Hello,

We sell spare parts for small robot grippers online. Many of our customers run light arms that pick glossy moulded parts, and they keep asking for a replacement bellows vacuum suction cup. We expect to sell 30,000 a year.

It must fit the M5 fitting they already own. From the face of its 7 mm hexagon stands a hollow nipple: a shank 4.1 mm in diameter and 2.8 mm long, then a head 5 mm in diameter and 1.2 mm thick with rounded edges. The air hole is 2.5 mm. Customers should be able to change the cup by hand, without tools or glue. "Didn't fit" and "fell off" are the returns we fear most.

At 0.6 bar below atmosphere, one cup must carry 75 g in a straight lift, with a safety factor of two. It should take up 3 mm of height difference and settle on faces that slope up to 12 degrees either way. The parts have a smooth patch only 10 mm across, and cups often sit side by side, so please stay within 10 mm in width, also when working. It may stand no more than 12 mm from the hexagon and weigh no more than 0.5 g, as several hang on the end of a light arm.

Parts can arrive at 150 °C, straight from the moulding machine. The cup must not leave dark marks on them. We post orders in padded letters, so a cup that has been squashed for a week must come back round and still seal.

We would sell it at about 8 euros. It should cost us no more than 2.50 euros each, packed, with any tooling spread over two years' sales. How and where it is made is up to you.

Kind regards,
Purchasing, gripper spares

## Design

**What 75 g asks of a small lip**

The part weighs 0.075 × 9.81 = 0.74 N, so with a factor of two the cup must hold 1.5 N. At 0.6 bar, or 0.06 N/mm², that needs 1.5 / 0.06 = 25 mm² of sealed area, a circle of 5.6 mm. The lip seals somewhere inside its rim, so the rim must be larger than that, yet stay on a 10 mm patch when pressed flat.

I choose a 7.8 mm lip whose sealing band starts at about 6.3 mm. A seal at 6.3 mm encloses 31 mm² and gives 1.9 N. Unrolled flat, the lip reaches about 8.4 mm, still inside the patch.

The other cases are a 3 mm stroke, a 12 degree slope, pulling the cup on and off by hand, and a week squashed in the post.

**How many folds fit in 12 mm**

A lip alone flattens by only about 1.1 mm, so the stroke needs a bellows. One full fold plus the lip, usually called 1.5 folds, has its two waists 4.0 mm apart. Two walls of 0.5 mm lie between them when the fold is shut, which leaves 3.0 mm. With the lip's 1.1 mm the ceiling is about 4.1 mm, in a cup 10.9 mm high.

A second fold is the alternative. At the 12 mm limit, two folds would share 5.1 mm and their four walls would take 2.0 mm of it. That leaves 3.1 mm, almost no gain, for a second undercut in the mould and a column more ready to lean. One fold wins.

**A rubber for hot, glossy parts**

Black nitrile is cheap and wears well, but 150 °C is beyond its normal long-term range, and its carbon black can mark pale parts. Polyurethane resists wear better still, but softens well below that temperature. Silicone works to about 200 °C, needs no pigment and recovers well after long squeezing. I take translucent silicone of 50 Shore A. The price is lower tear strength, so lips will wear out sooner on rough work.

**Holding on to the nipple**

The collar has a 3.8 mm bore. The 4.1 mm shank stretches it by 8 percent and seals in it without a gasket. Friction alone would leave the cup's hold to the grip of warm, perhaps oily rubber, so the bore ends in a step at 2.8 mm and the nipple's head sits behind it in a 5.0 mm pocket. The head stands 0.45 mm proud of the shank all round. To pass it, the bore stretches by 5.0 / 3.8, or 32 percent, which fingers should manage with the help of a 0.3 mm lead-in. Both corners of the step are rounded by 0.2 mm to resist tearing.

A metal ring in the collar would grip harder. But a brass ring of 8 mm outside, 6 mm inside and 2.8 mm long weighs 61.6 mm³ × 8.5 mg = 0.52 g, over the whole limit by itself. A lighter metal would pass, but any ring 6 mm inside would stop the collar stretching over the mould's 7.2 mm core. Plain rubber does the job: the collar is 9.0 mm across, 2.6 mm thick round the bore, and seats flat on the hexagon.

The head's top lies 4.0 mm above the seat, 1.2 mm below the lower waist, so it stays out of the part that folds.

**Bending in the right places**

The collar runs through a 45 degree shoulder into the lower waist, 5.6 mm outside. From there the wall is an even 0.5 mm out to the 8.2 mm fold and back to the 3.7 mm upper waist. Taken as a short thin tube, a waist has a bending stiffness that goes with the cube of its mean diameter, so the upper waist has (3.2 / 5.1)³, about a quarter, of the lower one's. The lip therefore tilts there first.

At 12 degrees the rim's edge moves 3.9 × sin 12° = 0.8 mm. There the back of the lip stands nearly 3 mm above the relaxed fold, so nothing blocks the tilt as the cup lands.

The sloping walls bend like plates, whose stiffness goes with the cube of their thickness. At the throat and the lip's root, 0.4 mm would halve it, but 0.5 mm is the least wall our shop moulds, apart from a thinned edge such as the rim. For the same reason, a wall that comes out a tenth too thick is a third stiffer, so the core must stand on centre.

If the upper waist's wall carried the full 1.5 N, its 5.0 mm² would see 0.3 MPa. Bending adds to this; I estimate about 1 MPa in all, still to be tested and well below the strength of a good silicone.

**A lip that seals without marking**

The lip's face is a smooth cone at 33 degrees to the rim's plane. Near the rim it eases to about 15 degrees through a 1.5 mm radius, so a band, not an edge, meets the work. The wall thins there to a rounded 0.3 mm rim that follows the surface. Ribs inside the lip would stop thin sheet being sucked in, but these parts are stiff mouldings and ribs could print on a hot gloss face. I leave them out.

**The air path**

The throat is 2.7 mm at rest, wider than the fitting's 2.5 mm hole. The working vacuum of 0.6 bar draws it in to an estimated 2.2 mm, which makes it the narrowest place. The cup holds so little air that I accept this.

**Moulding a chamber wider than its openings**

30,000 a year is 120 cups a working day over 250 days, or one every four minutes of an eight-hour shift, so a simple one-cavity tool may do. Liquid silicone injection would cycle faster, but its metering and cold runner are a lot of tool to pay off over 60,000 cups. Plain compression moulding has a cheaper tool, but a charge laid in the lip would have to feed the fold and the heavy collar through the throat's 5 mm² ring of wall. Transfer moulding fills the closed tool through a gate at the collar, the thick end, and the rubber rises through the thin wall to vents at the rim.

A core forms the bore, pocket and chamber, two splits form the outside, and a one-piece chase forms the lip's face. The seams fall at the rim's widest line, in the throat, at the foot and down the sides, so none crosses a sealing face.

The core's crest is 7.2 mm across. Stripped through the throat it would stretch the rubber by 167 percent; through the collar's bore, by 89 percent. It leaves by the collar. That is still a hard pull on hot silicone and calls for a tear-resistant grade and a puff of air.

**From press to gripper**

The cup is moulded, stripped, trimmed, cleared of the skin in the throat, post-cured, and checked for seal on glass. Post-curing also helps it recover from squashing. The customer pushes it on until the head snaps behind the step, and pulls it off when the lip is worn.

**Check against the brief**

- **75 g with a factor of two at 0.6 bar:** to be tested. The rating is 1.5 N against 1.47 N needed, with almost nothing spare. If the seal forms inside 5.6 mm it falls short, and the lip must grow. Sideways I expect about half.
- **3 mm of height:** to be tested. The shape allows about 4.1 mm; I estimate 3.5 mm with the payload.
- **12 degrees either way:** the relaxed cup has room; the seal, and the tilt left once the bellows is drawn in, are to be tested.
- **10 mm width:** met at rest, with the collar at about 9.1 mm when stretched on the nipple. Under vacuum it is to be tested: I estimate that the fold grows by a tenth, to 9.0 mm.
- **10 mm patch:** met, at about 8.4 mm.
- **12 mm height:** met, at 10.9 mm.
- **0.5 g:** met, at about 0.3 g (0.28 cm³ × 1.15 g/cm³).
- **Fit on the M5 nipple, by hand:** the sizes match; push-on and pull-off forces are to be tested.
- **150 °C:** within the material's 200 °C range; the pull and the hold on the nipple are to be tested hot.
- **No dark marks:** there is no pigment to rub off; to be tested on hot gloss parts.
- **Recovery after the post:** to be tested after a week squashed.
- **2.50 euros:** not costed. One piece, no insert and a one-cavity transfer tool serve it; the hand time for each cup works against it. Still to be priced are the tool over 60,000 cups, the rubber, that hand time and the packing.

The weak spots are tearing at the 89 percent strip, flash at the thin rim, and a core off centre, which would make one side of the bellows stiffer. Trial mouldings must settle all three before release.

design.py (build123d, millimetres) builds the pieces and their assembly, and ends with product, the parts list, where each made piece names the folder of its shop programs. Its other words: bodies: what moves as one, the first standing still; order: each copy with the way it comes from, and how far; show: about six seconds of the product at work; part_of: the larger machine; limbs: a latch, tab or flap that bends as part of its piece; yearly: how many are made in a year; spec: the ratings, loads, sizes and flows of such a product; tools: tool points with their payload.

FILE: design.py
"""Bellows vacuum suction cup with 1.5 folds: one moulding of translucent silicone, 50 Shore A.

 In use the collar is stretched
over the hollow nipple of a gripper, which is no part of it, and the lip seals on the work."""

import math

from build123d import *


# Collar
COLLAR_D = 9.0
COLLAR_H = 3.4  # end face to the shoulder
FOOT_R = 0.6
SHOULDER_R = 0.8

# Seat for the push-in nipple of an M5 cup fitting, with a 4.1 shank and a 5 head
BORE_D = 3.8  # the shank stretches it by 8% and seals in it
BORE_L = 2.8  # end face to the step that holds the head
LEAD_IN = 0.3
STEP_R = 0.2  # both corners of the step
POCKET_D = 5.0  # takes the head
POCKET_H = 1.2  # keeps the head below the lower waist and clear of the stroke
POCKET_TOP_R = 1.0

# Bellows: outside diameter, height and outside radius of each bend
LOWER_WAIST_D, LOWER_WAIST_Z, LOWER_WAIST_R = 5.6, 5.2, 0.3
FOLD_D, FOLD_Z, FOLD_R = 8.2, 7.1, 0.7
UPPER_WAIST_D, UPPER_WAIST_Z, UPPER_WAIST_R = 3.7, 9.2, 0.2
WALL = 0.5  # the shop's least moulded wall; throat and lip root would be about 0.4
THROAT_D = UPPER_WAIST_D - 2 * WALL

# Lip: its face flattens to a sealing band, where the wall thins to the rounded rim
LIP_D = 7.8
HEIGHT = 10.9
RIM_T = 0.3
RIM_Z = HEIGHT - RIM_T / 2  # the rim's widest line
BAND_D, BAND_Z, BAND_R = 6.3, 10.75, 1.5

LIP_TILT = 12  # degrees each way
VACUUM_BAR = 0.6
AIR_BORE = 2.2  # the throat, once full vacuum has drawn it in
PULL_N = 1.5  # at that vacuum
PAYLOAD_KG = 0.075  # half of the pull
GRAMS = 0.3


def crest(diameter, z, radius):
    """A bend of the section that bulges outward to this diameter: its centre and its radius."""
    return Vector(diameter / 2 - radius, z), radius


def valley(diameter, z, radius):
    """A bend of the section that dips inward to this diameter: its centre and its radius, negative."""
    return Vector(diameter / 2 + radius, z), -radius


def corner(diameter, z):
    """A sharp corner of the section."""
    return Vector(diameter / 2, z), 0


def flanks(bends):
    """Both ends of each straight flank, tangent to the bends below and above it."""
    ends = []
    for (low, low_r), (high, high_r) in zip(bends, bends[1:]):
        run = high - low
        turn = math.degrees(math.acos((low_r - high_r) / run.length))
        outward = run.normalized().rotate(Axis.Z, -turn)
        ends.append((low + outward * low_r, high + outward * high_r))
    return ends


def ring(builder, diameter, z):
    """The round edge of this diameter at this height."""
    circles = builder.edges().filter_by(GeomType.CIRCLE)
    return circles.filter_by(lambda e: abs(2 * e.radius - diameter) + abs(e.arc_center.Z - z) < 1e-4)


def make_bellows_cup():
    outside = [
        corner(COLLAR_D, 0),
        corner(COLLAR_D, COLLAR_H),
        valley(LOWER_WAIST_D, LOWER_WAIST_Z, LOWER_WAIST_R),
        crest(FOLD_D, FOLD_Z, FOLD_R),
        valley(UPPER_WAIST_D, UPPER_WAIST_Z, UPPER_WAIST_R),
        crest(LIP_D, RIM_Z, RIM_T / 2),
    ]
    # The fold's chamber follows the outside at an even wall
    inside = [
        corner(POCKET_D, BORE_L),
        crest(POCKET_D, BORE_L + POCKET_H, POCKET_TOP_R),
        valley(LOWER_WAIST_D - 2 * WALL, LOWER_WAIST_Z, LOWER_WAIST_R + WALL),
        crest(FOLD_D - 2 * WALL, FOLD_Z, FOLD_R - WALL),
        valley(THROAT_D, UPPER_WAIST_Z, UPPER_WAIST_R + WALL),
        corner(BAND_D, BAND_Z),
        valley(LIP_D - 2 * RIM_T, RIM_Z, RIM_T / 2),
    ]
    with BuildPart() as cup:
        # Collar, shoulder, fold and lip: one half section, revolved
        with BuildSketch(Plane.XZ):
            with BuildLine():
                rim_ends = []
                for bends in (outside, inside):
                    lines = [Line(start, end) for start, end in flanks(bends)]
                    for below, above, (_, radius) in zip(lines, lines[1:], bends[1:]):
                        if radius:
                            RadiusArc(below @ 1, above @ 0, -radius)
                    rim_ends.append(lines[-1] @ 1)
                ThreePointArc(rim_ends[0], (LIP_D / 2, RIM_Z), rim_ends[1])
                Polyline((COLLAR_D / 2, 0), (0, 0), (0, BORE_L), (POCKET_D / 2, BORE_L))
            make_face()
        revolve(axis=Axis.Z)

        # Bore for the nipple, with its lead-in and its retaining step
        with Locations((0, 0, BORE_L)):
            Hole(BORE_D / 2, depth=BORE_L)
        chamfer(ring(cup, BORE_D, 0), LEAD_IN)
        fillet(ring(cup, BORE_D, BORE_L) + ring(cup, POCKET_D, BORE_L), STEP_R)

        # Blends at the foot, the shoulder and the sealing band
        fillet(ring(cup, COLLAR_D, 0), FOOT_R)
        fillet(ring(cup, COLLAR_D, COLLAR_H), SHOULDER_R)
        fillet(ring(cup, BAND_D, BAND_Z), BAND_R)
    return cup.part


if __name__ == "__main__":
    bellows_cup = make_bellows_cup()
    assembly = Compound(children=[
        Location((0, 0, 0)) * bellows_cup,  # Bellows cup-1
    ])

product = {
    "name": "Bellows vacuum suction cup",
    "yearly": 30000,
    "part_of": "robot vacuum gripper",
    "pieces": {
        "Bellows cup": {"folder": "bellows_cup", "material": "silicone", "finish": "clear"},
    },
    "bodies": {"cup": ["Bellows cup-1"]},
    "limbs": [
        {
            "name": "lip tilt",
            "of": "Bellows cup-1",
            "box": [[-LIP_D, -LIP_D, UPPER_WAIST_Z], [LIP_D, LIP_D, HEIGHT + WALL]],
            "at": [0, 0, UPPER_WAIST_Z],
            "axis": [0, 1, 0],
            "range": [-LIP_TILT, LIP_TILT],
        },
    ],
    # No drives, cables or boards: its one supply is the vacuum, through the collar's bore.
    "tools": [{"on": "Bellows cup-1", "at": [0, 0, HEIGHT], "payload_kg": PAYLOAD_KG}],
    "order": [{"put": ["Bellows cup-1"]}],
    "show": [
        {"move": {"lip tilt": LIP_TILT}, "seconds": 1.2},
        {"move": {"lip tilt": LIP_TILT}, "seconds": 1.2},
        {"move": {"lip tilt": 0}, "seconds": 0.6},
        {"move": {"lip tilt": -LIP_TILT}, "seconds": 1.2},
        {"move": {"lip tilt": -LIP_TILT}, "seconds": 1.2},
        {"move": {"lip tilt": 0}, "seconds": 0.6},
    ],
    "spec": {
        "size": [COLLAR_D, COLLAR_D, HEIGHT],
        "grams": GRAMS,
        "loads": [{"on": "Bellows cup-1", "newtons": PULL_N, "way": [0, 0, 1], "at": [0, 0, HEIGHT]}],
        "flows": [{"of": "air", "bar": -VACUUM_BAR, "in": [0, 0, BAND_Z - WALL], "out": [0, 0, BORE_L / 2], "bore": AIR_BORE}],
    },
}
